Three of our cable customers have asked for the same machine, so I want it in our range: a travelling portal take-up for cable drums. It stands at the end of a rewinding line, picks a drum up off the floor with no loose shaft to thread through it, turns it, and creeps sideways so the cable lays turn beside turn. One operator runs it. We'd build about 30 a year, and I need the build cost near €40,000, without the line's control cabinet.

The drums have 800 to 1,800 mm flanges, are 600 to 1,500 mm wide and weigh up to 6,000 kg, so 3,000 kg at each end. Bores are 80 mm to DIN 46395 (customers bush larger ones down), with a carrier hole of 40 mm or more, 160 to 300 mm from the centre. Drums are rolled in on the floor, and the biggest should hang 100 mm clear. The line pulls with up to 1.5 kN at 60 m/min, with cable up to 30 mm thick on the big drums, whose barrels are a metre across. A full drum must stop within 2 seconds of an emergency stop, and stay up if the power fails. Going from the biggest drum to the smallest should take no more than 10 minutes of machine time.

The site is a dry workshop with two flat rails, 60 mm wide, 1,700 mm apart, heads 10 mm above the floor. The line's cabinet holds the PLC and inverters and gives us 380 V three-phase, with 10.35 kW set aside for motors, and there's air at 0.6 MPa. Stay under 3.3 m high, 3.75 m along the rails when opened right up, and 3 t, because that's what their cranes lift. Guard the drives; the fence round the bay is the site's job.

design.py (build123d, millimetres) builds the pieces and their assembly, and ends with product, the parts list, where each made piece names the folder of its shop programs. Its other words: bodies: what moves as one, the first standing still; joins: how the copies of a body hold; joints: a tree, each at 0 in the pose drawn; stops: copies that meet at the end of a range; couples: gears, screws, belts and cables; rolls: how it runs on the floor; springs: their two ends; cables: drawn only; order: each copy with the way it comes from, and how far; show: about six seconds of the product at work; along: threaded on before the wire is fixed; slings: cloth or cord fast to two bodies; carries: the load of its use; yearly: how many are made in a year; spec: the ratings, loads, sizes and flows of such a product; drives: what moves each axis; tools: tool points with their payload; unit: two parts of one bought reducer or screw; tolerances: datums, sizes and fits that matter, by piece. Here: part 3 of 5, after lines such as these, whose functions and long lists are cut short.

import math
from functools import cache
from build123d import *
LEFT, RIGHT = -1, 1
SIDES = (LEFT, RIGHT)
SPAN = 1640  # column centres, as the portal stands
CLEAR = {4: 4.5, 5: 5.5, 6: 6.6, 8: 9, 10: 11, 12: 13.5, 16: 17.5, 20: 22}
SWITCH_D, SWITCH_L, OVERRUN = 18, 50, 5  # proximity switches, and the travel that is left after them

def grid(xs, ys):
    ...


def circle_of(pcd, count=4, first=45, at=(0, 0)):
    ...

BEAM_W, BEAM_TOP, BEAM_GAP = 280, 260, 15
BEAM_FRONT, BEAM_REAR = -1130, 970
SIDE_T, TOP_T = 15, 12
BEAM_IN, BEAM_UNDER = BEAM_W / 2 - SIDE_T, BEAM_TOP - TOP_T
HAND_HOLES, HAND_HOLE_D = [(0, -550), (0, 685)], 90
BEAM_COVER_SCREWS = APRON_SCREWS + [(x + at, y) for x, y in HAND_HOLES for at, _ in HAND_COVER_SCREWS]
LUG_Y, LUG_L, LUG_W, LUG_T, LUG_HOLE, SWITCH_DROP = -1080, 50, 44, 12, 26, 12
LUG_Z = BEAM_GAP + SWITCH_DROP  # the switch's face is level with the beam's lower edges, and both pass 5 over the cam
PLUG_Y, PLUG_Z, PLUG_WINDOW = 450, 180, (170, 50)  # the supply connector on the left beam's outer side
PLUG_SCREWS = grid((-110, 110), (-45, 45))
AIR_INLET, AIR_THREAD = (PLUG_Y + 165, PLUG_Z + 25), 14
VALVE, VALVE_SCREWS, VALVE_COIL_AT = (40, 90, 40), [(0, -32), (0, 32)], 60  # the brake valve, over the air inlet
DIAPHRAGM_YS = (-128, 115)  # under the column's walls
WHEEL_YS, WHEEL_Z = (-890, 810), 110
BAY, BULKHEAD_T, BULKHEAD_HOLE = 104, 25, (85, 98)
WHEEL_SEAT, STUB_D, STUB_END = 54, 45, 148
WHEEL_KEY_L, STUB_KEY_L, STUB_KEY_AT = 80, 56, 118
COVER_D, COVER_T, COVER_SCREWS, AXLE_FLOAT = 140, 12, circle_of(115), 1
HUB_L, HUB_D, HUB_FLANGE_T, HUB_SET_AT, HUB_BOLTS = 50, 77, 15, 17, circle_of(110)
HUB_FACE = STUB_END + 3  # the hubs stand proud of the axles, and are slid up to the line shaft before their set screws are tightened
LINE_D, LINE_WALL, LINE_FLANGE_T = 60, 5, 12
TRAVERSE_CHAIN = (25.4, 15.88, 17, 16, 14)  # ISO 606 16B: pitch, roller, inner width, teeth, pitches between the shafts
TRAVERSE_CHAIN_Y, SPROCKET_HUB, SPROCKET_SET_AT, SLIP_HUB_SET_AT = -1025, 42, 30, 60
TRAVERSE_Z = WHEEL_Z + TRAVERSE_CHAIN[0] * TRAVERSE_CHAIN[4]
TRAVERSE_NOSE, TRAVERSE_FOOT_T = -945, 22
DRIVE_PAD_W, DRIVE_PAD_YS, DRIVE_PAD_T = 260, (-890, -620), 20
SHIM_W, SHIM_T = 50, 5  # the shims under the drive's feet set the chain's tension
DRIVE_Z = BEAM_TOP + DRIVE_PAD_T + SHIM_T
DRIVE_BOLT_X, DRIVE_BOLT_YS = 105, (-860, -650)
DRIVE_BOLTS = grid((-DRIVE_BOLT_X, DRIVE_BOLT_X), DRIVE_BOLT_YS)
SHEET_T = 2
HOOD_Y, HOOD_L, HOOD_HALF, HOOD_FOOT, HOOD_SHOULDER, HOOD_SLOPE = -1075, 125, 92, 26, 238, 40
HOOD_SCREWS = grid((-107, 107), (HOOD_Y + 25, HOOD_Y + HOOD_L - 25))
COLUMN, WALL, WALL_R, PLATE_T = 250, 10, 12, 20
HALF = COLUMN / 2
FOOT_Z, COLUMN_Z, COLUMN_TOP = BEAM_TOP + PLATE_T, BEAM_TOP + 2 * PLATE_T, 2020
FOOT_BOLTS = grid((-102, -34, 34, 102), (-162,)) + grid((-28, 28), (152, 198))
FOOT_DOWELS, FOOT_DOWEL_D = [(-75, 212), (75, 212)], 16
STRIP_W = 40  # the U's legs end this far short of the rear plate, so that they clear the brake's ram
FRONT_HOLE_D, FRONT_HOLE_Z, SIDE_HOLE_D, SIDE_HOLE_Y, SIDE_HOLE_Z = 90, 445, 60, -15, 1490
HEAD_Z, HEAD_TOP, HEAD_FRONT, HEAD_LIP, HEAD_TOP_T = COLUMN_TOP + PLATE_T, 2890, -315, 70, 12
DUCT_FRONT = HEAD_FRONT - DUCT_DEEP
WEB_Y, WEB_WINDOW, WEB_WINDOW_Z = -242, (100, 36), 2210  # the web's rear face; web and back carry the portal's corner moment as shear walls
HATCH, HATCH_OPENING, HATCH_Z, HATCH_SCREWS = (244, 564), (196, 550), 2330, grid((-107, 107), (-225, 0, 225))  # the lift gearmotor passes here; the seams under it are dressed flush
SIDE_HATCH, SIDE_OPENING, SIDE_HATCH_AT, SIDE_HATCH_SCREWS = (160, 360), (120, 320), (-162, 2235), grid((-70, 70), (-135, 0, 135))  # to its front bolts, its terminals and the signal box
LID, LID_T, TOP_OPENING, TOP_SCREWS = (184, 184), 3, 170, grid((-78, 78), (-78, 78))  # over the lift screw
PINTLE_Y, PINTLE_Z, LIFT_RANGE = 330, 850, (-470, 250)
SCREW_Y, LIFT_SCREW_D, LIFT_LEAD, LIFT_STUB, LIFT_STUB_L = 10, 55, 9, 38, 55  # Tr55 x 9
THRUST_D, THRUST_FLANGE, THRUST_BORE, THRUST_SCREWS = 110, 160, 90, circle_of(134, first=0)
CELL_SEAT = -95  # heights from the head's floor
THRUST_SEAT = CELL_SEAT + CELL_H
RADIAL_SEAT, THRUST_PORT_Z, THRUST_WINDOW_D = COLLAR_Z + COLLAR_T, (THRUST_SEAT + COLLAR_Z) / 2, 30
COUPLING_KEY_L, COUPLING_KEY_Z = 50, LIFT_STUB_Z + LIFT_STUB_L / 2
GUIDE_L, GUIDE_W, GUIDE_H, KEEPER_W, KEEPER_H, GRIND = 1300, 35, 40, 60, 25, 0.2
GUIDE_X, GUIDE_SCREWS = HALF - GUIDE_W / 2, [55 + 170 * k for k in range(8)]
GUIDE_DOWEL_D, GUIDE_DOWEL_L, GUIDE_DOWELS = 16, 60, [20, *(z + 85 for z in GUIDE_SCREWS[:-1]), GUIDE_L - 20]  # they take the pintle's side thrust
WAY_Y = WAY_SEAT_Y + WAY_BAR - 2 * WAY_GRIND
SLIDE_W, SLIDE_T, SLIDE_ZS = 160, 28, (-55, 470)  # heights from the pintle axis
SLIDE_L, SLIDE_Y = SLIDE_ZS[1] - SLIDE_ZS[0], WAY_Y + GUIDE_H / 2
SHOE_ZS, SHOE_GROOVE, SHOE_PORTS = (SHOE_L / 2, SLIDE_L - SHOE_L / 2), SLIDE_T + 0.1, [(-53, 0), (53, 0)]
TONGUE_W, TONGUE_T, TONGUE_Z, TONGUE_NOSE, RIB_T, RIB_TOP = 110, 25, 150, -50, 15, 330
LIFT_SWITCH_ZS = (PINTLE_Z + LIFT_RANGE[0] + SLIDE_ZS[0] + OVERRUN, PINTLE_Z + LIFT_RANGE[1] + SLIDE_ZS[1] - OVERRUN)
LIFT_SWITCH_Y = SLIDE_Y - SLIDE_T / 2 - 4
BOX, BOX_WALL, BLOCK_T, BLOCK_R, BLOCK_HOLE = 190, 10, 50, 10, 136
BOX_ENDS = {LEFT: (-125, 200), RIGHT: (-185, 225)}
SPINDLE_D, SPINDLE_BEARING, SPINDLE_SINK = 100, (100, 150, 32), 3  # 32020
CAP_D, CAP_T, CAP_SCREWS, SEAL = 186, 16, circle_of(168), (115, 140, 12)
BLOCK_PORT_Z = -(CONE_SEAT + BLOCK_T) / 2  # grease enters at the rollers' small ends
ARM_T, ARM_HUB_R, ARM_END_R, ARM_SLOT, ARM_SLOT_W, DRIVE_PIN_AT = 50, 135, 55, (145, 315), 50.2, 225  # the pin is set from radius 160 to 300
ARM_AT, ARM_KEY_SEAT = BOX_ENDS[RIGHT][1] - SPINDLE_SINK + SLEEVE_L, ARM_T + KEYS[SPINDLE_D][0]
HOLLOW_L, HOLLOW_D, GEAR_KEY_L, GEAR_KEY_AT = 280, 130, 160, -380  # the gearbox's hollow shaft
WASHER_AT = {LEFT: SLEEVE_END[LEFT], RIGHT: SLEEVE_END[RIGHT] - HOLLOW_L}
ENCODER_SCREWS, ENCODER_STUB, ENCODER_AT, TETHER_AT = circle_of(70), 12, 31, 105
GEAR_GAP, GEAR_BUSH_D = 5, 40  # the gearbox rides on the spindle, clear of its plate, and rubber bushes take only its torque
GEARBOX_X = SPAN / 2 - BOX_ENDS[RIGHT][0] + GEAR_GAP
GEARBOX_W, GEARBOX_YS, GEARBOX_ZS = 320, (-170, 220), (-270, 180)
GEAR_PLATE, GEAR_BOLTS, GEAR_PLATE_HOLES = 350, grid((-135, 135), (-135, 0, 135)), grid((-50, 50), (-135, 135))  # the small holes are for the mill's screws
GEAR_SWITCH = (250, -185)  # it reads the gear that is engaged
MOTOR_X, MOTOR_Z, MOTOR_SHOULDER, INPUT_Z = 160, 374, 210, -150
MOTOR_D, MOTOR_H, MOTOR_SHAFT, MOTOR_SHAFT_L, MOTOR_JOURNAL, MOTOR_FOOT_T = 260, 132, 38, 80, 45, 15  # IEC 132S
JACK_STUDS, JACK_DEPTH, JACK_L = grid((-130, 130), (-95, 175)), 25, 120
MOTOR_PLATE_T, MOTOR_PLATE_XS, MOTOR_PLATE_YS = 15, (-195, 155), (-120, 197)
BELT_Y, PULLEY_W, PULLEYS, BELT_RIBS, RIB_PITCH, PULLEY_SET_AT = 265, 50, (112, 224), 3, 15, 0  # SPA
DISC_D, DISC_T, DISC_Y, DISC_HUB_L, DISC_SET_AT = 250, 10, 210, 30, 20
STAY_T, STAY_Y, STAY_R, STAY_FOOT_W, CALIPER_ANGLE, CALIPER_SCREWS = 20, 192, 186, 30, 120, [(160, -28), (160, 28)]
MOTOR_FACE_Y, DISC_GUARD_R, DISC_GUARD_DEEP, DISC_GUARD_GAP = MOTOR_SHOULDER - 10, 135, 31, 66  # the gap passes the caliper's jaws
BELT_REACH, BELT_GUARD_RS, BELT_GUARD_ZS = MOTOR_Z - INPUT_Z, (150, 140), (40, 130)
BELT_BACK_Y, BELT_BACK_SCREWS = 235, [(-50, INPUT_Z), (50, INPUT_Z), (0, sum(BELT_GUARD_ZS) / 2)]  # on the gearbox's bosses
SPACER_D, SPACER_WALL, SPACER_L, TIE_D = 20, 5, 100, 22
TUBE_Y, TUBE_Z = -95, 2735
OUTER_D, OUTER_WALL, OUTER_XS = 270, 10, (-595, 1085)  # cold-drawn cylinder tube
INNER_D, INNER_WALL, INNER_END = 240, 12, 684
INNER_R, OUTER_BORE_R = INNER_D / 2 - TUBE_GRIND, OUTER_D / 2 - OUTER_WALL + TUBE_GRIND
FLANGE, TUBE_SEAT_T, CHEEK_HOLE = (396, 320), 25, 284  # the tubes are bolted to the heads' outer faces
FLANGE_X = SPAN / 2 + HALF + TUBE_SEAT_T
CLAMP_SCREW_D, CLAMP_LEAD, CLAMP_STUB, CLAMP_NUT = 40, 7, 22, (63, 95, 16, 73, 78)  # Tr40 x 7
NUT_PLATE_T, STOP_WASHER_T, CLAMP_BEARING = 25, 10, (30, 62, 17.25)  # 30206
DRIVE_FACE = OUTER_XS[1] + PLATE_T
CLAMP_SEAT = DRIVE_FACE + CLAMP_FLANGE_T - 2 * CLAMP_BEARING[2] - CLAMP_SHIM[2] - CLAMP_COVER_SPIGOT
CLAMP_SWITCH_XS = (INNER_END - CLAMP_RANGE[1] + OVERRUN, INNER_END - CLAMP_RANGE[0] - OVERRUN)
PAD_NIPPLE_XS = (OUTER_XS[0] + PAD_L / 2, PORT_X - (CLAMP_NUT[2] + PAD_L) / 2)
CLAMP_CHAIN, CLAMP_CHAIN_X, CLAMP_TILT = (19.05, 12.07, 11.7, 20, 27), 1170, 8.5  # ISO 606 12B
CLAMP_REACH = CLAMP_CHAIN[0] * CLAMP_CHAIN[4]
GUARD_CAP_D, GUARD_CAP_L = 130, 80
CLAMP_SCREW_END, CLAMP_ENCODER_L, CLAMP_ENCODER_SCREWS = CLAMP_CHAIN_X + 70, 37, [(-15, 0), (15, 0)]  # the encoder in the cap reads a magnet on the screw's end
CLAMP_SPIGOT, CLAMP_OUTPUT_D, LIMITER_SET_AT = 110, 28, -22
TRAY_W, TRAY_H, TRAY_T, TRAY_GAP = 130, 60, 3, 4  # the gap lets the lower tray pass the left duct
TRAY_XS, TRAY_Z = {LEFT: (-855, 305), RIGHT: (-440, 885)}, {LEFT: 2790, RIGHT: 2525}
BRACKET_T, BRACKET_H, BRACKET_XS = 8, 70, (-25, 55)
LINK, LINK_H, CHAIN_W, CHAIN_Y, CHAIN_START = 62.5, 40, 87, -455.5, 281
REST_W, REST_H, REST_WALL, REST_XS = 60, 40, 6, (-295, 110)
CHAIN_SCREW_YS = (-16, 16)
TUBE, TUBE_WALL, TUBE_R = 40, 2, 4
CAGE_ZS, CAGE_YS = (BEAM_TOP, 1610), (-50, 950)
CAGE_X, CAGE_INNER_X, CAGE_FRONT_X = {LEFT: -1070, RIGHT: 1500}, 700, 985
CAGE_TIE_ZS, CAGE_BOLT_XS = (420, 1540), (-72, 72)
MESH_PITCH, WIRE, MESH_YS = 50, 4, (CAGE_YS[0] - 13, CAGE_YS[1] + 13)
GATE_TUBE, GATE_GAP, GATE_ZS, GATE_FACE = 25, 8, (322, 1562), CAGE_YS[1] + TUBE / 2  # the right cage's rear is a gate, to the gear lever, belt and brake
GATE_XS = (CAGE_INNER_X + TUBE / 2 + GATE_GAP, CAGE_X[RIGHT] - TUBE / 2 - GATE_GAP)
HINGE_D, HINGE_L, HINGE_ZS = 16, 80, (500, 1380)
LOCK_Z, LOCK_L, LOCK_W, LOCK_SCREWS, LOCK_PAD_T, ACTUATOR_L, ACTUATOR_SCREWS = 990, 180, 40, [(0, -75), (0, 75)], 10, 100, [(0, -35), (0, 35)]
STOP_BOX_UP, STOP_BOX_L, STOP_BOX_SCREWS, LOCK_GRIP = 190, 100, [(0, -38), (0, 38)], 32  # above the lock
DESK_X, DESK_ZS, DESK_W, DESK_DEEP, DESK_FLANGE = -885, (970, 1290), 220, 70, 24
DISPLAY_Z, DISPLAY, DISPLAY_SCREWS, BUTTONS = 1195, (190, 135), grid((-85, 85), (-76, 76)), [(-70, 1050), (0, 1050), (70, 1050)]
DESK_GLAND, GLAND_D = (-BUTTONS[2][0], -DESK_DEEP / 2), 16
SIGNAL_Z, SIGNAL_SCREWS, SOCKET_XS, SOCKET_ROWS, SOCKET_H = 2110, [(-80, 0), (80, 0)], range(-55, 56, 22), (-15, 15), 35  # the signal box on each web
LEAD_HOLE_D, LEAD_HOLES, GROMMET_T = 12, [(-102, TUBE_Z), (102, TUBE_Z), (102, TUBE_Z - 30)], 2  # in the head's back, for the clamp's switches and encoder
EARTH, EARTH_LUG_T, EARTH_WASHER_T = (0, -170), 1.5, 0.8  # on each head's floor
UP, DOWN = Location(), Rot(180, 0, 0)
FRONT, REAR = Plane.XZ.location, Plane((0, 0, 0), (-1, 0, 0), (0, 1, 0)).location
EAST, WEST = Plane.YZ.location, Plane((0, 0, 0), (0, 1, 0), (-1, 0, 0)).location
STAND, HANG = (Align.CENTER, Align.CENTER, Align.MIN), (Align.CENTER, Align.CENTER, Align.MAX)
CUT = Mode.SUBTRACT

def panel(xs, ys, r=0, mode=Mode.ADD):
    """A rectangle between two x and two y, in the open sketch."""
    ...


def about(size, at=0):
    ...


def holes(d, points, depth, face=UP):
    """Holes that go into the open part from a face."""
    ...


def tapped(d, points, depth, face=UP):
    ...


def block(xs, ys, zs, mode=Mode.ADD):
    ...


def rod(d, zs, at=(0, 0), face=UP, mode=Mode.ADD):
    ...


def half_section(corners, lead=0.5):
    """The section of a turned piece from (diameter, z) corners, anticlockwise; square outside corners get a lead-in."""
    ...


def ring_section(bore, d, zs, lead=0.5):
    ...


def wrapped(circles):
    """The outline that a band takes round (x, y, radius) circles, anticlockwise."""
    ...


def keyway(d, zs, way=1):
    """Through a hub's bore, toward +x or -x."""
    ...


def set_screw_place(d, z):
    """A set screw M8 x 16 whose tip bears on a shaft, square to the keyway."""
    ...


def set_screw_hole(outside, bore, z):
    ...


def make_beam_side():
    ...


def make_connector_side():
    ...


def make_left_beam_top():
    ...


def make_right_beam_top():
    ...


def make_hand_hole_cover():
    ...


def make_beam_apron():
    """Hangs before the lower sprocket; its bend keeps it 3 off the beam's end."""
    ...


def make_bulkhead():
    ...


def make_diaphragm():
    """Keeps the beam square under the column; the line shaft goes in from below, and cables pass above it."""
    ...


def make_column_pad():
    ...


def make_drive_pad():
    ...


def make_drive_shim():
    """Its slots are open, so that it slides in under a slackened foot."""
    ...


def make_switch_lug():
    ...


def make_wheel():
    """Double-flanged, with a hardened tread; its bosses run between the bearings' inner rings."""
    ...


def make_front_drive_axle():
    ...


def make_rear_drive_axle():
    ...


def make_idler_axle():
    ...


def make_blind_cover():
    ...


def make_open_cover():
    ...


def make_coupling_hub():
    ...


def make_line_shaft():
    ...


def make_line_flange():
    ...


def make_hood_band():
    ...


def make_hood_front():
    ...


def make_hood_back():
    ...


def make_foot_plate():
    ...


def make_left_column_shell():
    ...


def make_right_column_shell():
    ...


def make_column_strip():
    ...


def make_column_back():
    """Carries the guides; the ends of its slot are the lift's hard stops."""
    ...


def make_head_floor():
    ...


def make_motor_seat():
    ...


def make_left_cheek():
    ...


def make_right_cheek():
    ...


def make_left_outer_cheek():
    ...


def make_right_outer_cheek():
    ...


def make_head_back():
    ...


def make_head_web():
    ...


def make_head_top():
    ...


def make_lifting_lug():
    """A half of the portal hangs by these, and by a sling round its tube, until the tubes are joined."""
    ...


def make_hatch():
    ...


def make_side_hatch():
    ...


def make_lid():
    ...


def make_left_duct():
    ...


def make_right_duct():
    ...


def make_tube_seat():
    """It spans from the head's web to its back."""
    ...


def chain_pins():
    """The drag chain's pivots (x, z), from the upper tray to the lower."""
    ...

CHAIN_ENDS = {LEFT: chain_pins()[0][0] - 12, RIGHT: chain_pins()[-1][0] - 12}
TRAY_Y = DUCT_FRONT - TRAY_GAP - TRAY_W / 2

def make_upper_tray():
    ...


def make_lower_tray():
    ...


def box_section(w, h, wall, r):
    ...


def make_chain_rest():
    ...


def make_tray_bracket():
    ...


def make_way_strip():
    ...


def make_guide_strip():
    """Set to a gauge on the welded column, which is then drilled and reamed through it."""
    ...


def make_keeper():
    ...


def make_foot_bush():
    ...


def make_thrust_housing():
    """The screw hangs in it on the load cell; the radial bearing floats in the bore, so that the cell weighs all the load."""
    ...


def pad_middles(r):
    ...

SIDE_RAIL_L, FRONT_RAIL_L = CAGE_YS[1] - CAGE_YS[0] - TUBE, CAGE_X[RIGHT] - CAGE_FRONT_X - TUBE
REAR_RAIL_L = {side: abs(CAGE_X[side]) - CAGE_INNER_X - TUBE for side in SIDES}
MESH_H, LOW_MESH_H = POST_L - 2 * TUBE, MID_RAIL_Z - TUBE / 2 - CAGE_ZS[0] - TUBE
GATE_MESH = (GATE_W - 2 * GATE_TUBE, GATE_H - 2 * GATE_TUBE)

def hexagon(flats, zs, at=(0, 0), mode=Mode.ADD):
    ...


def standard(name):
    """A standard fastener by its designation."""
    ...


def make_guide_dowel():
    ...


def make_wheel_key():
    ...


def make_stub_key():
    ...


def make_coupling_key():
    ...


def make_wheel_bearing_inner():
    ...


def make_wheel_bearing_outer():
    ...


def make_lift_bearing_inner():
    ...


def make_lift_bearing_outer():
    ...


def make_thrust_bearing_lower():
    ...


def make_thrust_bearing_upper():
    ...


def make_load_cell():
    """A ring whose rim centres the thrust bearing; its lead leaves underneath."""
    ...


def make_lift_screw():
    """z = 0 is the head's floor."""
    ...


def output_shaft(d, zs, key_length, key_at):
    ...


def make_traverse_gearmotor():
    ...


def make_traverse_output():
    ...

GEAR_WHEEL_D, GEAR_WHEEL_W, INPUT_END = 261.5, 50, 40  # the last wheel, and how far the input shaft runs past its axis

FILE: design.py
GEARBOX_TAPS = {"flange": [(y, z) for y, z in GEAR_BOLTS if z], "top": [(MOTOR_X + x, y) for x, y in JACK_STUDS], "rear": [(MOTOR_X, z) for z in BELT_GUARD_ZS], "tether": [(0, TETHER_AT)],
                "bosses": [(-MOTOR_X - x, z) for x, z in BELT_BACK_SCREWS]}


def make_gearbox():
    """Its origin is where the drum axis meets its mounting face."""
    with BuildPart() as p:
        block((0, GEARBOX_W), GEARBOX_YS, GEARBOX_ZS)
        fillet(p.edges().filter_by(Axis.X), 14)
        rod(180, (GEARBOX_W, GEARBOX_W + 3), face=EAST)
        for d, z in ((130, INPUT_Z), (30, BELT_BACK_SCREWS[2][1])):
            rod(d, (GEARBOX_YS[1], BELT_BACK_Y), (-MOTOR_X, z), REAR)
        rod(18, (-GEARBOX_YS[0], 25 - GEARBOX_YS[0]), GEAR_SWITCH, FRONT)
        block((GEARBOX_W, GEARBOX_W + 6), (-130, 180), (-245, -125))  # the shift cover, with its lever
        rod(44, (GEARBOX_W, GEARBOX_W + 36), (90, -185), EAST)
        rod(14, (-185, -45), (GEARBOX_W + 25, 90))
        rod(32, (-50, -15), (GEARBOX_W + 25, 90))
        rod(HOLLOW_D + 0.2, (0, GEARBOX_W + 3), face=EAST, mode=CUT)
        rod(CAP_D + 6, (0, 30), face=EAST, mode=CUT)
        rod(GEAR_WHEEL_D + 1, about(GEAR_WHEEL_W + 1, MOTOR_X), face=EAST, mode=CUT)
        rod(MOTOR_SHAFT + 0.1, (-INPUT_END - 1, BELT_BACK_Y), (-MOTOR_X, INPUT_Z), REAR, CUT)
        tapped(16, GEAR_BOLTS, 25, WEST)
        tapped(16, GEARBOX_TAPS["top"], JACK_DEPTH, Pos(0, 0, GEARBOX_ZS[1]))
        tapped(8, [(-x, z) for x, z in GEARBOX_TAPS["rear"]], 22, Pos(0, GEARBOX_YS[1]) * REAR)
        tapped(5, GEARBOX_TAPS["tether"], 14, Pos(GEARBOX_W, 0) * EAST)
        tapped(6, GEARBOX_TAPS["bosses"], 12, Pos(0, BELT_BACK_Y) * REAR)
    return p.part


def make_gearbox_output():
    with BuildPart() as p:
        revolve(ring_section(SPINDLE_D, HOLLOW_D, (0, HOLLOW_L), 1), Axis.Z)
        revolve(ring_section(HOLLOW_D, GEAR_WHEEL_D, about(GEAR_WHEEL_W, SPAN / 2 - WASHER_AT[RIGHT] - GEARBOX_X - MOTOR_X), 0), Axis.Z)
        keyway(SPINDLE_D, (0, HOLLOW_L))
    return p.part


def make_gearbox_input():
    return output_shaft(MOTOR_SHAFT, (-GEARBOX_YS[1] - INPUT_END, BELT_Y - GEARBOX_YS[1] + PULLEY_W / 2), 46, BELT_Y - GEARBOX_YS[1])


# ---------------------------------------------------------------- bought: chains, belt, brake, encoder
def pitch_radius(chain):
    return chain[0] / 2 / math.sin(math.pi / chain[3])


def toothed_disc(chain):
    pitch, roller, _, teeth, _ = chain
    r, seat, flare = pitch_radius(chain), roller / 2 + 0.03, math.radians(35)
    root, tip = Vector(-math.sin(flare), math.cos(flare)) * seat, Vector(math.cos(flare), math.sin(flare)) * 0.7 * pitch
    corners = [root, root + tip, Vector((root + tip).X, -(root + tip).Y), Vector(root.X, -root.Y)]
    gap = Face(Wire([*(Edge.make_line(a, b) for a, b in zip(corners, corners[1:])), Edge.make_three_point_arc(corners[3], (-seat, 0), corners[0])]))
    return Face(Wire.make_circle(r + 0.25 * pitch)).cut(*[Rot(0, 0, 360 * k / teeth) * Pos(r, 0) * gap for k in range(teeth)])


def sprocket(chain, bore):
    with BuildPart() as p:
        extrude(toothed_disc(chain), chain[2] / 2 - 0.5, both=True)
        rod(bore + 32, (0, SPROCKET_HUB))
        rod(bore, (-20, SPROCKET_HUB), mode=CUT)
        keyway(bore, (-20, SPROCKET_HUB))
        set_screw_hole(bore + 32, bore, SPROCKET_SET_AT)
    return p.part


def make_traverse_sprocket():
    return sprocket(TRAVERSE_CHAIN, STUB_D)


def make_clamp_sprocket():
    return sprocket(CLAMP_CHAIN, CLAMP_OUTPUT_D)


def make_torque_limiter():
    with BuildPart() as p:
        extrude(toothed_disc(CLAMP_CHAIN), CLAMP_CHAIN[2] / 2 - 0.5, both=True)
        revolve(half_section([(0, -30), (54, -30), (54, -14), (92, -14), (92, 14), (70, 16), (86, 24), (70, 32), (86, 40), (70, 48), (48, 48), (48, 72), (0, 72)]), Axis.Z)
        hexagon(70, (48, 64))
        rod(CLAMP_STUB, (-30, 72), mode=CUT)
        keyway(CLAMP_STUB, (-30, 72))
        set_screw_hole(54, CLAMP_STUB, LIMITER_SET_AT)
    return p.part


def make_traverse_limiter():
    with BuildPart() as p:
        extrude(toothed_disc(TRAVERSE_CHAIN), TRAVERSE_CHAIN[2] / 2 - 0.5, both=True)
        revolve(half_section([(0, -22), (104, -22), (104, 24), (86, 26), (100, 31), (86, 36), (STUB_D + 32, 36), (STUB_D + 32, 70), (0, 70)]), Axis.Z)
        hexagon(90, (36, 50))
        rod(STUB_D, (-22, 70), mode=CUT)
        keyway(STUB_D, (-22, 70))
        set_screw_hole(STUB_D + 32, STUB_D, SLIP_HUB_SET_AT)
    return p.part


def roller_chain(chain):
    """Round two like sprockets, at the origin and along +x."""
    pitch, roller, inner, teeth, pitches = chain
    r, reach = pitch_radius(chain), pitch * pitches
    pins = (circle_of(2 * r, teeth, 90)[:teeth // 2] + [(k * pitch, -r) for k in range(pitches)]
            + circle_of(2 * r, teeth, -90, (reach, 0))[:teeth // 2] + [(reach - k * pitch, r) for k in range(pitches)])
    with BuildPart() as p:
        with BuildSketch() as plates:
            add(wrapped([(0, 0, r + 0.3 * pitch), (reach, 0, r + 0.3 * pitch)]))
            add(wrapped([(0, 0, r - 0.3 * pitch), (reach, 0, r - 0.3 * pitch)]), mode=CUT)
            with Locations(*pins):
                Circle(0.41 * pitch)
        for side in SIDES:
            extrude(Pos(0, 0, side * inner / 2) * plates.sketch, 0.25 * pitch, dir=(0, 0, side))
        with Locations(*pins):
            Cylinder(roller / 2, inner)
    return p.part


def make_traverse_chain():
    return roller_chain(TRAVERSE_CHAIN)


def make_clamp_chain():
    return roller_chain(CLAMP_CHAIN)


def ribs(r, inward, outward):
    """The corners (diameter, z) of SPA ribs or grooves about the pitch radius r."""
    half = lambda dr: 5.5 + dr * math.tan(math.radians(19))
    middles = [(k - (BELT_RIBS - 1) / 2) * RIB_PITCH for k in range(BELT_RIBS)]
    return [(2 * (r + dr), z + way * half(dr)) for z in middles for dr, way in ((outward, -1), (-inward, -1), (-inward, 1), (outward, 1))]


def pulley(d):
    with BuildPart() as p:
        rim, edge = d + 5.6, PULLEY_W / 2
        web = [(d - 50, edge), (d - 56, 8), (76, 8), (70, edge)] if d > 150 else []
        revolve(half_section([(MOTOR_SHAFT, -edge), *[(a, -z) for a, z in web[::-1]], (rim, -edge), *ribs(d / 2, 11, 2.8), (rim, edge), *web, (MOTOR_SHAFT, edge)], 0), Axis.Z)
        keyway(MOTOR_SHAFT, (-edge, edge))
        set_screw_hole(rim, MOTOR_SHAFT, PULLEY_SET_AT)
    return p.part


def make_motor_pulley():
    return pulley(PULLEYS[0])


def make_gearbox_pulley():
    return pulley(PULLEYS[1])


def make_belt():
    """Three ribs under one band, round the motor pulley at the origin and the gearbox pulley along +x."""
    small, large = PULLEYS[0] / 2, PULLEYS[1] / 2
    inside = ribs(small, 7, 3.2)
    section = half_section([(2 * small + 10, inside[0][1]), (2 * small + 10, inside[-1][1]), *inside[::-1]], 0)
    lean = math.degrees(math.asin((large - small) / BELT_REACH))
    run = BELT_REACH * math.cos(math.radians(lean))
    with BuildPart() as p:
        revolve(Rot(0, 0, 90 + lean) * section, Axis.Z, 180 - 2 * lean)
        revolve(Pos(BELT_REACH, 0) * Rot(0, 0, -90 - lean) * Pos(large - small, 0) * section, Axis((BELT_REACH, 0, 0), (0, 0, 1)), 180 + 2 * lean)
        for side in SIDES:
            extrude(Rot(0, 0, side * (90 + lean)) * section, run, dir=Vector(1, 0).rotate(Axis.Z, side * lean))
    return p.part


def make_caliper():
    """Straddles the disc along +x; z = 0 is its mounting face. Springs close it and air opens it."""
    disc = DISC_Y - STAY_Y
    with BuildPart() as p:
        block((138, 180), (-44, 44), (0, disc + DISC_T + 14))
        for zs in ((disc - 9, disc - 0.5), (disc + DISC_T + 0.5, disc + DISC_T + 14)):
            block((92, 138), (-30, 30), zs)
        rod(30, (180, 200), (0, 20), EAST)
        revolve(EAST * Pos(0, 20) * half_section([(0, 196), (64, 196), (84, 206), (84, 228), (92, 228), (92, 236), (84, 236), (70, 252), (0, 252)]), Axis((0, 0, 20), (1, 0, 0)))
        block((252, 275), about(28), about(28, 20))  # quick-exhaust valve
        tapped(10, CALIPER_SCREWS, 20, DOWN)
    return p.part


ENCODER_Z = GEARBOX_X - SPAN / 2 + GEARBOX_W + WASHER_AT[RIGHT] - ENCODER_AT  # the gearbox's face, seen from the encoder
ENCODER_SET = Pos(0, 12, 34.5) * REAR


def make_encoder():
    with BuildPart() as p:
        revolve(ring_section(20.2, 58, (0, 30), 1), Axis.Z)
        block((-9, 9), (20, TETHER_AT - 10), (2, 3.5))  # spring tether
        block((-9, 9), (TETHER_AT - 11.5, TETHER_AT - 10), (ENCODER_Z, 3.5))
        block((-9, 9), (TETHER_AT - 11.5, TETHER_AT + 8), (ENCODER_Z, ENCODER_Z + 1.5))
        holes(CLEAR[5], [(0, TETHER_AT)], 1.5, Pos(0, 0, ENCODER_Z + 1.5))
    return p.part


def make_encoder_hub():
    with BuildPart() as p:
        revolve(half_section([(ENCODER_STUB, 0), (20, 0), (20, 30.1), (24, 30.1), (24, 39), (ENCODER_STUB, 39)]), Axis.Z)
        holes(4, [(0, 0)], 8, ENCODER_SET)
    return p.part


def make_clamp_encoder():
    """z = 0 lies against the cap's lid."""
    with BuildPart() as p:
        revolve(half_section([(0, -CLAMP_ENCODER_L), (42, -CLAMP_ENCODER_L), (42, 0), (12, 0), (12, 14), (0, 14)]), Axis.Z)
        tapped(4, CLAMP_ENCODER_SCREWS, 10)
    return p.part


def make_encoder_magnet():
    with BuildPart() as p:
        rod(6, (-10, 0))
        hexagon(13, (0, 8))
    return p.part


# ---------------------------------------------------------------- bought: electrics, drag chain, mesh
def make_proximity_switch():
    """It senses toward +z."""
    with BuildPart() as p:
        revolve(half_section([(0, -SWITCH_L), (10, -SWITCH_L), (15, 8 - SWITCH_L), (SWITCH_D, 8 - SWITCH_L), (SWITCH_D, 0), (0, 0)]), Axis.Z)
    return p.part


def thin_nut(d, flats):
    with BuildPart() as p:
        hexagon(flats, (0, 4))
        rod(d, (0, 4), mode=CUT)
    return p.part


def make_switch_nut():
    return thin_nut(SWITCH_D, 24)


def make_gland_nut():
    return thin_nut(GLAND_D, 22)


def make_cable_gland():
    with BuildPart() as p:
        revolve(half_section([(0, -9), (GLAND_D, -9), (GLAND_D, 14), (19, 14), (19, 22), (13, 26), (0, 26)]), Axis.Z)
        hexagon(20, (0, 5))
        rod(8, (-9, 26), mode=CUT)
    return p.part


def grommet(hole, wall=WALL):
    """A top-hat bush; z = 0 is the wall's outer face."""
    bore = hole - 2 * GROMMET_T
    with BuildPart() as p:
        revolve(half_section([(bore, -wall - 1), (hole + 0.4, -wall - 1), (hole + 0.4, 0), (hole + 8, 0), (hole + 8, GROMMET_T), (bore, GROMMET_T)], 0.4), Axis.Z)
    return p.part


def make_front_grommet():
    return grommet(FRONT_HOLE_D)


def make_side_grommet():
    return grommet(SIDE_HOLE_D)


def make_lead_grommet():
    return grommet(LEAD_HOLE_D, PLATE_T)


def make_earth_lug():
    with BuildPart() as p:
        rod(16, (0, EARTH_LUG_T))
        block((-3, 3), (-14, 0), (0, EARTH_LUG_T))
        rod(6, (12, 24), (0, 3), FRONT)
        rod(8.4, (0, EARTH_LUG_T), mode=CUT)
    return p.part


def make_earth_washer():
    with BuildPart() as p:
        revolve(ring_section(8.4, 15, (0, EARTH_WASHER_T), 0), Axis.Z)
        with PolarLocations(7.5, 12):
            Box(3, 1, EARTH_WASHER_T, align=STAND, mode=CUT)
    return p.part


def make_signal_box():
    with BuildPart() as p:
        block((-88, 88), (-35, 35), (0, 6))
        block((-70, 70), (-35, 35), (0, 28))
        for at in grid(SOCKET_XS, SOCKET_ROWS):
            rod(14, (28, SOCKET_H), at)
        holes(CLEAR[5], SIGNAL_SCREWS, 6, Pos(0, 0, 6))
    return p.part


def make_connector():
    with BuildPart() as p:
        block((-122, 122), (-56, 56), (0, 5))
        block((-95, 95), (-40, 40), (0, 70))
        block((-80, 80), (-30, 30), (70, 92))
        block((-74, 74), (-24, 24), (80, 92), CUT)
        block((-74, -68), (10, 24), (80, 92))  # its key
        block((-88, 88), (-30, 30), (0, 50), CUT)
        holes(CLEAR[6], PLUG_SCREWS, 5, Pos(0, 0, 5))
    return p.part


def make_brake_valve():
    """Its outlet reaches through the beam's side; coil and pressure switch share one plug."""
    wide, long, high = VALVE
    with BuildPart() as p:
        block(about(wide), about(long), (0, high))
        block(about(30), (long / 2, VALVE_COIL_AT + 35), about(30, high / 2))
        rod(12, (-SIDE_T - 6, 0))
        rod(14, (wide / 2, wide / 2 + 22), (0, high / 2), EAST)  # silencer
        rod(6, (-SIDE_T - 6, high), mode=CUT)
        holes(AIR_THREAD, [(0, 0)], 14, Pos(0, 0, high))
        holes(CLEAR[5], VALVE_SCREWS, high, Pos(0, 0, high))
    return p.part


def make_air_coupling():
    with BuildPart() as p:
        revolve(half_section([(0, -10), (AIR_THREAD, -10), (AIR_THREAD, 8), (12, 8), (12, 20), (9, 22), (10, 28), (0, 28)]), Axis.Z)
        hexagon(19, (0, 8))
        rod(6, (-10, 28), mode=CUT)
    return p.part


def make_display():
    with BuildPart() as p:
        block(about(DISPLAY[0] + 14), about(DISPLAY[1] + 32), (0, 12))
        block(about(DISPLAY[0] - 30), about(DISPLAY[1] - 35), (11, 12), CUT)
        tapped(4, DISPLAY_SCREWS, 9, DOWN)
        block(about(DISPLAY[0] - 0.4), about(DISPLAY[1] - 0.4), (-36, 0))
    return p.part


def panel_control(head):
    with BuildPart() as p:
        revolve(half_section([(0, -48), (22, -48), (22, 0), (30, 0), (30, 6), *head], 0), Axis.Z)
    return p.part


def make_emergency_stop():
    return panel_control([(20, 8), (20, 18), (40, 20), (40, 28), (28, 34), (0, 35)])


def make_joystick():
    return panel_control([(14, 24), (8, 26), (8, 55), (18, 60), (18, 74), (0, 78)])


def make_jog_switch():
    return panel_control([(24, 8), (24, 16), (10, 18), (10, 26), (0, 26)])

def sunk_holes(points, high):
    """For M5 socket screws."""
    holes(CLEAR[5], points, high, Pos(0, 0, high))
    holes(10, points, high - LOCK_GRIP, Pos(0, 0, high))


def make_guard_lock():
    with BuildPart() as p:
        block(about(LOCK_W), about(LOCK_L), (0, LOCK_W))
        fillet(p.edges().filter_by(Axis.Z), 4)
        sunk_holes(LOCK_SCREWS, LOCK_W)
    return p.part


def make_lock_actuator():
    """Its plate reaches over the lock, whose magnet holds it; the gate is pulled by its handle."""
    reach, top = GATE_XS[0] + GATE_TUBE / 2 - CAGE_INNER_X, LOCK_W + 10
    with BuildPart() as p:
        block(about(GATE_TUBE), about(ACTUATOR_L), (0, LOCK_W))
        block((-GATE_TUBE / 2, reach + LOCK_W / 2), about(ACTUATOR_L), (LOCK_W, top))
        for y in about(ACTUATOR_L - 16):
            rod(12, (top, top + 38), (reach, y))
        rod(16, about(ACTUATOR_L), (reach, top + 38), FRONT)
        sunk_holes(ACTUATOR_SCREWS, top)
    return p.part


def make_gate_stop_button():
    with BuildPart() as p:
        block(about(LOCK_W), about(STOP_BOX_L), (0, LOCK_W))
        fillet(p.edges().filter_by(Axis.Z), 4)
        revolve(half_section([(0, LOCK_W), (20, LOCK_W), (20, LOCK_W + 12), (38, LOCK_W + 14), (38, LOCK_W + 22), (26, LOCK_W + 28), (0, LOCK_W + 29)], 0), Axis.Z)
        sunk_holes(STOP_BOX_SCREWS, LOCK_W)
    return p.part


def hinge_leaf(way, wide, knuckles):
    """It lies toward +x or -x, under y = 0."""
    r = HINGE_D / 2
    block((way * (r + 1), way * wide), (-r, 0), about(HINGE_L))
    for zs in knuckles:
        rod(HINGE_D, zs)
        block((0, way * (r + 1)), (-r, 0), zs)


def make_post_hinge():
    with BuildPart() as p:
        hinge_leaf(1, 38, [(way * HINGE_L / 4, way * HINGE_L / 2) for way in (1, -1)])
        rod(HINGE_D / 2, about(HINGE_L))
    return p.part


def make_gate_hinge():
    with BuildPart() as p:
        hinge_leaf(-1, 24, [about(HINGE_L / 2 - 0.2)])
        rod(HINGE_D / 2 + 0.1, about(HINGE_L), mode=CUT)
    return p.part


def make_drag_chain():
    """Drawn in the plane x, y; its width is along z."""
    pins = chain_pins()
    links = [Pos((a[0] + b[0]) / 2, (a[1] + b[1]) / 2) * Rot(0, 0, math.degrees(math.atan2(b[1] - a[1], b[0] - a[0]))) for a, b in zip(pins, pins[1:])]
    with BuildPart() as p:
        with BuildSketch() as cheeks:
            with Locations(*links):
                Rectangle(LINK, LINK_H - 5)
            with Locations(*pins):
                Circle(LINK_H / 2)
        with BuildSketch() as bosses:
            with Locations(*pins):
                Circle(8)
        with BuildSketch() as bars:
            with Locations(*links), GridLocations(1, LINK_H - 11, 1, 2):
                Rectangle(22, 4)
            for side, (_, z) in ((LEFT, pins[0]), (RIGHT, pins[-1])):
                panel(about(30, CHAIN_ENDS[side]), (z - LINK_H / 2, z - LINK_H / 2 + 6))
        for side in SIDES:
            extrude(Pos(0, 0, side * (CHAIN_W / 2 - 6)) * cheeks.sketch, 4.5, dir=(0, 0, side))
            extrude(Pos(0, 0, side * (CHAIN_W / 2 - 1.5)) * bosses.sketch, 1.5, dir=(0, 0, side))
        extrude(bars.sketch, CHAIN_W / 2 - 3, both=True)
        for side, (_, z) in ((LEFT, pins[0]), (RIGHT, pins[-1])):
            holes(CLEAR[6], grid((0,), CHAIN_SCREW_YS), 6, Pos(CHAIN_ENDS[side], z - LINK_H / 2 + 6) * REAR)
    return p.part


def mesh(wide, high):
    """The wires' ends stand out all round, to be welded into a frame."""
    xs, ys = [[(k - n / 2) * MESH_PITCH for k in range(1, n)] for n in (round(wide / MESH_PITCH), round(high / MESH_PITCH))]
    w = WIRE / 2
    comb = lambda wires, root, tip: [point for at in wires for point in ((at - w, root), (at - w, tip), (at + w, tip), (at + w, root))][1:]
    bottom, right = comb(xs, ys[0] - w, -high / 2), [(x, y) for y, x in comb(ys, xs[-1] + w, wide / 2)]
    rim = Wire.make_polygon([(way * x, way * y, -w) for way in (1, -1) for x, y in bottom + right])
    cells = [Wire.make_polygon([(x + a, y + b, -w) for a, b in ((w, w), (w, MESH_PITCH - w), (MESH_PITCH - w, MESH_PITCH - w), (MESH_PITCH - w, w))]) for x, y in grid(xs[:-1], ys[:-1])]
    return Solid.extrude(Face(rim, cells), (0, 0, WIRE))


def make_side_mesh():
    return mesh(SIDE_RAIL_L, MESH_H)


def make_front_mesh():
    return mesh(FRONT_RAIL_L, MESH_H)


def make_right_rear_mesh():
    return mesh(*GATE_MESH)


def make_left_rear_mesh():
    return mesh(REAR_RAIL_L[LEFT], LOW_MESH_H)


def make_post_plug():
    grip = TUBE - 2 * TUBE_WALL + 0.08
    with BuildPart() as p:
        with BuildSketch():
            RectangleRounded(TUBE, TUBE, TUBE_R)
        extrude(amount=4)
        extrude(box_section(grip, grip, 2, TUBE_R - 1), -12)
    return p.part


# ---------------------------------------------------------------- places
FASTENERS = {  # screws go in with medium thread locker, and the earth screws dry
    "Cover screw": "ISO4762 M8x30", "Set screw": "ISO4026 M8x16", "Coupling bolt": "ISO4762 M10x25", "Drive bolt": "ISO4017 M16x45", "Hood screw": "ISO7380 M6x12", "Beam cover screw": "ISO7380 M6x12",
    "Foot bolt": "ISO4017 M20x40", "Foot dowel": "ISO2338 16x40", "Guide screw": "ISO4762 M12x100", "Shoe screw": "ISO10642 M8x25", "Lift nut screw": "ISO4762 M10x40",
    "Housing screw": "ISO10642 M8x35", "Seat bolt": "ISO4762 M10x35", "Lid screw": "ISO7380 M6x12", "Signal box screw": "ISO4762 M5x16", "Connector screw": "ISO4762 M6x16",
    "Cap screw": "ISO4762 M8x30", "Pintle bolt": "ISO4762 M20x80", "End bolt": "ISO4017 M20x50", "Encoder washer screw": "ISO4762 M8x35", "Tether screw": "ISO4762 M5x10",
    "Gearbox bolt": "ISO4017 M16x50", "Disc guard screw": "ISO7380 M10x16", "Guard back screw": "ISO7380 M6x12", "Jack stud": "ROD M16x120", "Jack nut": "ISO4032 M16",
    "Motor bolt": "ISO4017 M10x25", "Caliper screw": "ISO4017 M10x35", "Guard screw": "ISO4762 M8x120", "Flange bolt": "ISO4017 M16x40", "Flange dowel": "ISO2338 12x40",
    "Pad screw": "ISO10642 M6x16", "Earth screw": "ISO4017 M8x16", "Clamp nut screw": "ISO4762 M8x35", "Stop bolt": "ISO4017 M12x30", "Clamp cover screw": "ISO4762 M8x40",
    "Clamp motor bolt": "ISO4017 M10x35", "Chain screw": "ISO7380 M6x16", "Chain nut": "ISO4032 M6", "Long tie bolt": "ISO4762 M10x160", "Short tie bolt": "ISO4762 M10x75",
    "Sill bolt": "ISO4762 M10x55", "Desk screw": "ISO7380 M6x12", "Desk nut": "ISO4032 M6", "Encoder set screw": "ISO4026 M4x6", "Display screw": "ISO4762 M4x10",
    "Valve screw": "ISO4762 M5x50", "Lock screw": "ISO4762 M5x40", "Clamp encoder screw": "ISO4762 M4x10"}
BEAM_ENDS = [(side, y, e) for side in SIDES for y in WHEEL_YS for e in (-1, 1)]
OPEN_ENDS = BEAM_ENDS[:3]  # where an axle stands out


def fix(name, places):
    return [place * standard(FASTENERS[name]) for place in places]


def on(face, points, z=0):
    return [face * Pos(*point, z) for point in points]


def each(places, piece):
    return [place * piece for place in places]


def column(side, x=0, y=0, z=0):
    return Pos(side * SPAN / 2 + x, y, z)


def both(x=0, y=0, z=0, turn=UP):
    return [column(side, x, y, z) * turn for side in SIDES]


def beam_end(side, y, e, out):
    return column(side, 0, y + e * out, WHEEL_Z) * (FRONT if e < 0 else REAR)


def axle_at(side, y):
    """Its z points to the beam's middle, and its set screws down."""
    return column(side, 0, y, WHEEL_Z) * (REAR if y < 0 else FRONT) * Rot(0, 0, 180)


def carriage(side, x=0, y=0, z=0):
    return column(side, x, y, PINTLE_Z + z)


def inward(side, at, out=False):
    """On the drum axis, facing the drum or away from it."""
    return carriage(side, 0, PINTLE_Y) * (EAST if side == LEFT else WEST) * Pos(0, 0, at) * (DOWN if out else UP)


def outward(side, x):
    return Pos(side * x, TUBE_Y, TUBE_Z) * (WEST if side == LEFT else EAST)


def post(x, y):
    return Pos(x, y, CAGE_ZS[0])


AXLES = [axle_at(side, y) for side in SIDES for y in WHEEL_YS]
HUBS = [place * Pos(0, 0, HUB_FACE - HUB_L) for place in AXLES[:2]]
LINE_FLANGES = [place * Pos(0, 0, HUB_FACE) for place in AXLES[:2]]
TRAVERSE = column(LEFT, 0, TRAVERSE_NOSE, TRAVERSE_Z) * FRONT
SPROCKETS = [AXLES[0] * Pos(0, 0, TRAVERSE_CHAIN_Y - WHEEL_YS[0]), column(LEFT, 0, TRAVERSE_CHAIN_Y, TRAVERSE_Z) * REAR]
LUGS = [column(side, side * BEAM_IN, LUG_Y, LUG_Z) * Rot(0, 0, 90 + 90 * side) for side in SIDES]
CONNECTOR = column(LEFT, -BEAM_W / 2, PLUG_Y, PLUG_Z) * WEST
BRAKE_VALVE = column(LEFT, -BEAM_W / 2, *AIR_INLET) * WEST
THRUSTS = both(0, SCREW_Y, HEAD_Z)
LIFT_MOTORS = both(0, SCREW_Y, HEAD_Z + PLATE_T, DOWN)
NUTS_AT = both(0, SCREW_Y, PINTLE_Z + TONGUE_Z)
GUIDES = [(side, e) for side in SIDES for e in (-1, 1)]
guide_at = lambda y: [column(side, e * GUIDE_X, y, COLUMN_Z + GUIDE_L * (e < 0)) * Rot(0, 90 - 90 * e, 0) for side, e in GUIDES]
SLIDES = [carriage(side, 0, SLIDE_Y, SLIDE_ZS[0]) for side in SIDES]
SHOES = [carriage(side, e * SLIDE_W / 2, SLIDE_Y, SLIDE_ZS[0] + z) * (EAST if e > 0 else WEST) for side, e in GUIDES for z in SHOE_ZS]
BLOCKS = [inward(side, at, k == 0) for side in SIDES for k, at in enumerate(BOX_ENDS[side])]
HATCHES, LIDS = both(0, HALF, HATCH_Z, REAR), both(0, SCREW_Y, HEAD_TOP + HEAD_TOP_T)
SIDE_HATCHES = [column(side, side * HALF, *SIDE_HATCH_AT) * (WEST if side == LEFT else EAST) for side in SIDES]
SIGNAL_BOXES = both(0, WEB_Y, SIGNAL_Z, REAR)
ARM = inward(RIGHT, ARM_AT)
HOLDER = ARM * Pos(DRIVE_PIN_AT, 0, ARM_T)
GEAR_FACE = inward(RIGHT, BOX_ENDS[RIGHT][0] - GEAR_GAP)
GEARBOX = Pos(GEARBOX_X, PINTLE_Y, PINTLE_Z)
MOTOR_PLATE = GEARBOX * Pos(MOTOR_X, 0, MOTOR_Z - MOTOR_H - MOTOR_PLATE_T)
STUD_TOP = GEARBOX_ZS[1] - JACK_DEPTH + JACK_L + 1
rotor = lambda y, z=MOTOR_Z: GEARBOX * Pos(MOTOR_X, y, z) * REAR
BELT_GUARD = rotor(GEARBOX_YS[1] + SPACER_L) * Rot(0, 0, -90)
ROTOR_TURN = Rot(0, 0, 90 - CALIPER_ANGLE)  # the disc's set screw faces the gap in its guard
DISC_GUARD = rotor(MOTOR_FACE_Y) * Rot(0, 0, 180 - CALIPER_ANGLE)
STAY = GEARBOX * Pos(MOTOR_X, STAY_Y, MOTOR_Z) * FRONT
CALIPER = rotor(STAY_Y) * Rot(0, 0, 180 - CALIPER_ANGLE)
ENCODER = Pos(SPAN / 2 - WASHER_AT[RIGHT] + ENCODER_AT, PINTLE_Y, PINTLE_Z) * EAST
TELESCOPE = Pos(0, TUBE_Y, TUBE_Z) * EAST
clamp_line = lambda x, along=0: Pos(x, TUBE_Y, TUBE_Z) * EAST * Rot(0, 0, 180 + CLAMP_TILT) * Pos(along, 0)
CLAMP_MOTOR = Pos(clamp_line(OUTER_XS[1], CLAMP_REACH).position) * EAST
CLAMP_SPROCKET = clamp_line(CLAMP_CHAIN_X, CLAMP_REACH) * DOWN
CLAMP_PAIR = [TELESCOPE * Pos(0, 0, CLAMP_SEAT), TELESCOPE * Pos(0, 0, CLAMP_SEAT + 2 * CLAMP_BEARING[2]) * DOWN]
CAP_LID = clamp_line(DRIVE_FACE + SPACER_L + SHEET_T + GUARD_CAP_L)
CLAMP_NUT_AT = TELESCOPE * Pos(0, 0, INNER_END) * DOWN
PAD_NIPPLES = [place * Pos(0, x) for x in PAD_NIPPLE_XS for place in pad_middles(OUTER_D / 2)]
tray_at = lambda side: Pos(TRAY_XS[side][0], TRAY_Y, TRAY_Z[side]) * EAST
RAIL_ZS = (CAGE_ZS[0] + TUBE / 2, CAGE_ZS[1] - TUBE / 2)
CAGE_MID = sum(CAGE_ZS) / 2
rear_rail = lambda side, z: Pos(side * (CAGE_INNER_X + TUBE / 2), CAGE_YS[1], z) * (WEST if side == LEFT else EAST) * Rot(0, 0, side * 90)
rear_middle = lambda side: side * (CAGE_INNER_X + abs(CAGE_X[side])) / 2
POSTS = [post(CAGE_X[LEFT], CAGE_YS[1]), post(-CAGE_INNER_X, CAGE_YS[1]), post(CAGE_X[RIGHT], CAGE_YS[0]), post(CAGE_X[RIGHT], CAGE_YS[1]), post(CAGE_INNER_X, CAGE_YS[1])]
TIE_POSTS = [post(CAGE_X[LEFT], CAGE_YS[0]) * Rot(0, 0, 180), post(CAGE_FRONT_X, CAGE_YS[0])]
TIE_SLEEVES = [upright * Pos(-TUBE / 2, 0, z - CAGE_ZS[0]) * EAST for upright in TIE_POSTS for z in CAGE_TIE_ZS]
SILL_SLEEVES = [column(side, x, CAGE_YS[1], BEAM_TOP) for side in SIDES for x in CAGE_BOLT_XS]
GATE = Pos(sum(GATE_XS) / 2, GATE_FACE - GATE_TUBE / 2, sum(GATE_ZS) / 2)
HINGES = [Pos(GATE_XS[1] + GATE_GAP / 2, GATE_FACE + HINGE_D / 2, z) for z in HINGE_ZS]
LOCK, ACTUATOR = (Pos(x, GATE_FACE + LOCK_PAD_T, LOCK_Z) * REAR for x in (CAGE_INNER_X, GATE_XS[0] + GATE_TUBE / 2))
STOP_BOX = LOCK * Pos(0, STOP_BOX_UP)
DESK = Pos(DESK_X, CAGE_YS[1], 0)
DESK_FACE = DESK * Pos(0, SHEET_T) * REAR
SWITCHES = {side: [LUGS[side > 0] * Pos(LUG_HOLE, 0, -SWITCH_DROP) * DOWN, *[column(side, 0, LIFT_SWITCH_Y, z) * REAR for z in LIFT_SWITCH_ZS]] for side in SIDES}
SWITCHES[RIGHT] += [Pos(x, TUBE_Y + OUTER_BORE_R + 0.3, TUBE_Z) * FRONT for x in CLAMP_SWITCH_XS]
SWITCH_NUTS = [place * Pos(0, 0, -sunk) * DOWN for place, sunk in zip(SWITCHES[LEFT] + SWITCHES[RIGHT], [SWITCH_DROP + LUG_T, *[LIFT_SWITCH_Y - HALF + PLATE_T] * 2] * 2 + [OUTER_D / 2 - OUTER_BORE_R - 0.3] * 2)]
NIPPLES = [place for slide, blocks, thrust in zip(SLIDES, (BLOCKS[:2], BLOCKS[2:]), THRUSTS) for place in (
    *on(slide * DOWN, SHOE_PORTS), *on(slide, SHOE_PORTS, SLIDE_L), *[face * Pos(BOX / 2, 0, BLOCK_PORT_Z) * EAST for face in blocks], thrust * Pos(0, THRUST_D / 2, THRUST_PORT_Z) * REAR)]

if __name__ == "__main__":
    assembly = Compound(children=[
        column(LEFT, 0, 0, BEAM_UNDER) * make_left_beam_top(),  # Left beam top-1
        column(RIGHT, 0, 0, BEAM_UNDER) * make_right_beam_top(),  # Right beam top-1
        column(LEFT, -BEAM_W / 2) * EAST * make_connector_side(),  # Connector side-1
        *each([column(LEFT, BEAM_IN) * EAST, column(RIGHT, -BEAM_W / 2) * EAST, column(RIGHT, BEAM_IN) * EAST], make_beam_side()),  # Beam side
        *each([beam_end(*end, BAY / 2) for end in BEAM_ENDS], make_bulkhead()),  # Bulkhead
        *each([column(side, 0, y + TOP_T / 2) * FRONT for side in SIDES for y in DIAPHRAGM_YS], make_diaphragm()),  # Diaphragm
        *each(both(z=BEAM_TOP), make_column_pad()),  # Column pad
        column(LEFT, z=BEAM_TOP) * make_drive_pad(),  # Drive pad-1
        *each(LUGS, make_switch_lug()),  # Switch lug
        *each(AXLES, make_wheel()),  # Wheel
        AXLES[0] * make_front_drive_axle(),  # Front drive axle-1
        AXLES[1] * make_rear_drive_axle(),  # Rear drive axle-1
        *each(AXLES[2:], make_idler_axle()),  # Idler axle
        *each(AXLES, make_wheel_key()),  # Wheel key
        *each([AXLES[0] * Pos(0, 0, -STUB_KEY_AT), *[place * Pos(0, 0, STUB_KEY_AT) for place in AXLES[:2]]], make_stub_key()),  # Stub key
        *each([beam_end(*end, BAY / 2) for end in BEAM_ENDS], make_wheel_bearing_inner()),  # Wheel bearing inner
        *each([beam_end(*end, BAY / 2) for end in BEAM_ENDS], make_wheel_bearing_outer()),  # Wheel bearing outer
        *each([beam_end(*end, BAY / 2 + BULKHEAD_T) for end in OPEN_ENDS], make_open_cover()),  # Open cover
        *each([beam_end(*end, BAY / 2 + BULKHEAD_T) for end in BEAM_ENDS[3:]], make_blind_cover()),  # Blind cover
        *fix("Cover screw", [place for end in BEAM_ENDS for place in on(beam_end(*end, BAY / 2 + BULKHEAD_T), COVER_SCREWS, COVER_T)]),  # Cover screw
        *each(HUBS, make_coupling_hub()),  # Coupling hub
        *each(LINE_FLANGES, make_line_flange()),  # Line flange
        LINE_FLANGES[0] * Pos(0, 0, LINE_FLANGE_T) * make_line_shaft(),  # Line shaft-1
        *fix("Coupling bolt", [place for flange in LINE_FLANGES for place in on(flange, HUB_BOLTS, LINE_FLANGE_T)]),  # Coupling bolt
        *each([column(LEFT, 0, sum(DRIVE_PAD_YS) / 2, DRIVE_Z - SHIM_T) * Rot(0, 0, turn) * Pos(DRIVE_BOLT_X, -sum(DRIVE_PAD_YS) / 2) for turn in (180, 0)], make_drive_shim()),  # Drive shim
        TRAVERSE * make_traverse_gearmotor(),  # Traverse gearmotor-1
        TRAVERSE * Rot(0, 0, 180) * make_traverse_output(),  # Traverse output-1
        *fix("Drive bolt", on(column(LEFT), DRIVE_BOLTS, DRIVE_Z + TRAVERSE_FOOT_T)),  # Drive bolt
        SPROCKETS[0] * make_traverse_sprocket(),  # Traverse sprocket-1
        SPROCKETS[1] * make_traverse_limiter(),  # Traverse limiter-1
        column(LEFT, 0, TRAVERSE_CHAIN_Y, WHEEL_Z) * FRONT * Rot(0, 0, 90) * make_traverse_chain(),  # Traverse chain-1
        column(LEFT, 0, HOOD_Y + HOOD_L, BEAM_TOP) * FRONT * make_hood_band(),  # Hood band-1
        column(LEFT, 0, HOOD_Y, BEAM_TOP) * FRONT * make_hood_front(),  # Hood front-1
        column(LEFT, 0, HOOD_Y + HOOD_L, BEAM_TOP) * REAR * make_hood_back(),  # Hood back-1
        *fix("Hood screw", on(column(LEFT), HOOD_SCREWS, BEAM_TOP + SHEET_T)),  # Hood screw
        column(LEFT, -BEAM_W / 2, BEAM_FRONT, BEAM_TOP) * EAST * make_beam_apron(),  # Beam apron-1
        *each([column(LEFT, x, y, BEAM_TOP) for x, y in HAND_HOLES], make_hand_hole_cover()),  # Hand hole cover
        *fix("Beam cover screw", on(column(LEFT), BEAM_COVER_SCREWS, BEAM_TOP + LID_T)),  # Beam cover screw
        CONNECTOR * make_connector(),  # Connector-1
        BRAKE_VALVE * make_brake_valve(),  # Brake valve-1
        *fix("Valve screw", on(BRAKE_VALVE, VALVE_SCREWS, VALVE[2])),  # Valve screw
        BRAKE_VALVE * Pos(0, 0, VALVE[2]) * make_air_coupling(),  # Air coupling-1
        *fix("Connector screw", on(CONNECTOR, PLUG_SCREWS, 5)),  # Connector screw
        *fix("Set screw", [*[hub * set_screw_place(STUB_D, HUB_SET_AT) for hub in HUBS], *[place * set_screw_place(STUB_D, z) for place, z in zip(SPROCKETS, (SPROCKET_SET_AT, SLIP_HUB_SET_AT))],
                           clamp_line(CLAMP_CHAIN_X) * set_screw_place(CLAMP_STUB, LIMITER_SET_AT), CLAMP_SPROCKET * set_screw_place(CLAMP_OUTPUT_D, SPROCKET_SET_AT),
                           rotor(DISC_Y) * ROTOR_TURN * set_screw_place(MOTOR_SHAFT, DISC_SET_AT),
                           *[place * set_screw_place(MOTOR_SHAFT, PULLEY_SET_AT) for place in (rotor(BELT_Y) * ROTOR_TURN, rotor(BELT_Y, INPUT_Z))]]),  # Set screw
        *each(both(z=FOOT_Z), make_foot_plate()),  # Foot plate
        *each(both(0, SCREW_Y, FOOT_Z), make_foot_bush()),  # Foot bush
        *fix("Foot bolt", [place for foot in both() for place in on(foot, FOOT_BOLTS, COLUMN_Z)]),  # Foot bolt
        *fix("Foot dowel", [place for foot in both() for place in on(foot, FOOT_DOWELS, BEAM_TOP)]),  # Foot dowel
        column(LEFT, z=COLUMN_Z) * make_left_column_shell(),  # Left column shell-1
        column(RIGHT, z=COLUMN_Z) * make_right_column_shell(),  # Right column shell-1
        *each([column(side, e * (HALF - WALL / 2), HALF - PLATE_T - STRIP_W / 2, COLUMN_Z) for side, e in GUIDES], make_column_strip()),  # Column strip
        *each(both(y=HALF, turn=FRONT), make_column_back()),  # Column back
        *each(both(z=COLUMN_TOP), make_head_floor()),  # Head floor
        *each(THRUSTS, make_motor_seat()),  # Motor seat
        column(LEFT, z=HEAD_Z) * make_left_outer_cheek(),  # Left outer cheek-1
        column(RIGHT, z=HEAD_Z) * make_left_cheek(),  # Left cheek-1
        column(LEFT, z=HEAD_Z) * make_right_cheek(),  # Right cheek-1
        column(RIGHT, z=HEAD_Z) * make_right_outer_cheek(),  # Right outer cheek-1
        *each(both(y=HALF, turn=FRONT), make_head_back()),  # Head back
        *each(both(y=WEB_Y, turn=FRONT), make_head_web()),  # Head web
        *each(both(z=HEAD_TOP), make_head_top()),  # Head top
        *each([column(side, 0, y, HEAD_TOP + HEAD_TOP_T) * FRONT for side in SIDES for y in (WEB_Y + (PLATE_T - WALL) / 2, HALF)], make_lifting_lug()),  # Lifting lug
        column(LEFT, 0, DUCT_FRONT, HEAD_Z) * make_left_duct(),  # Left duct-1
        column(RIGHT, 0, DUCT_FRONT, HEAD_Z) * make_right_duct(),  # Right duct-1
        *each([outward(side, FLANGE_X - TUBE_SEAT_T) for side in SIDES], make_tube_seat()),  # Tube seat
        *each(HATCHES, make_hatch()),  # Hatch
        *each(SIDE_HATCHES, make_side_hatch()),  # Side hatch
        *each(LIDS, make_lid()),  # Lid
        *fix("Lid screw", [place for covers in zip(HATCHES, LIDS, SIDE_HATCHES) for cover, screws in zip(covers, (HATCH_SCREWS, TOP_SCREWS, SIDE_HATCH_SCREWS)) for place in on(cover, screws, LID_T)]),  # Lid screw
        tray_at(LEFT) * make_upper_tray(),  # Upper tray-1
        tray_at(RIGHT) * make_lower_tray(),  # Lower tray-1
        *each([column(side, x - BRACKET_T / 2, DUCT_FRONT, TRAY_Z[side]) * EAST for side in SIDES for x in BRACKET_XS], make_tray_bracket()),  # Tray bracket
        Pos(REST_XS[0], CHAIN_Y, TRAY_Z[RIGHT] + TRAY_T + REST_H / 2) * EAST * make_chain_rest(),  # Chain rest-1
        Pos(0, CHAIN_Y) * FRONT * make_drag_chain(),  # Drag chain-1
        *fix("Chain screw", [Pos(CHAIN_ENDS[side], CHAIN_Y + y, pin[1] - LINK_H / 2 + 6) for side, pin in ((LEFT, chain_pins()[0]), (RIGHT, chain_pins()[-1])) for y in CHAIN_SCREW_YS]),  # Chain screw
        *fix("Chain nut", [Pos(CHAIN_ENDS[LEFT], CHAIN_Y + y, TRAY_Z[LEFT]) * DOWN for y in CHAIN_SCREW_YS]),  # Chain nut
        *each(guide_at(WAY_Y), make_way_strip()),  # Way strip
        *each(guide_at(WAY_Y), make_guide_strip()),  # Guide strip
        *each(guide_at(WAY_Y + GUIDE_H), make_keeper()),  # Keeper
        *fix("Guide screw", [column(side, e * GUIDE_X, WAY_Y + GUIDE_H + KEEPER_H - GRIND, COLUMN_Z + z) * REAR for side, e in GUIDES for z in GUIDE_SCREWS]),  # Guide screw
        *each([column(side, e * GUIDE_X, HALF - PLATE_T, COLUMN_Z + z) * REAR for side, e in GUIDES for z in GUIDE_DOWELS], make_guide_dowel()),  # Guide dowel
        *each(THRUSTS, make_lift_screw()),  # Lift screw
        *each([top * Pos(0, 0, COUPLING_KEY_Z) * Rot(0, 0, turn) for top in THRUSTS for turn in (0, 180)], make_coupling_key()),  # Coupling key
        *each(THRUSTS, make_thrust_housing()),  # Thrust housing
        *fix("Housing screw", [place for top in THRUSTS for place in on(top, THRUST_SCREWS, PLATE_T - 0.5)]),  # Housing screw
        *each(both(0, SCREW_Y, HEAD_Z + RADIAL_SEAT), make_lift_bearing_inner()),  # Lift bearing inner
        *each(both(0, SCREW_Y, HEAD_Z + RADIAL_SEAT), make_lift_bearing_outer()),  # Lift bearing outer
        *each(both(0, SCREW_Y, HEAD_Z + THRUST_SEAT), make_thrust_bearing_lower()),  # Thrust bearing lower
        *each(both(0, SCREW_Y, HEAD_Z + THRUST_SEAT), make_thrust_bearing_upper()),  # Thrust bearing upper
        *each(both(0, SCREW_Y, HEAD_Z + CELL_SEAT), make_load_cell()),  # Load cell
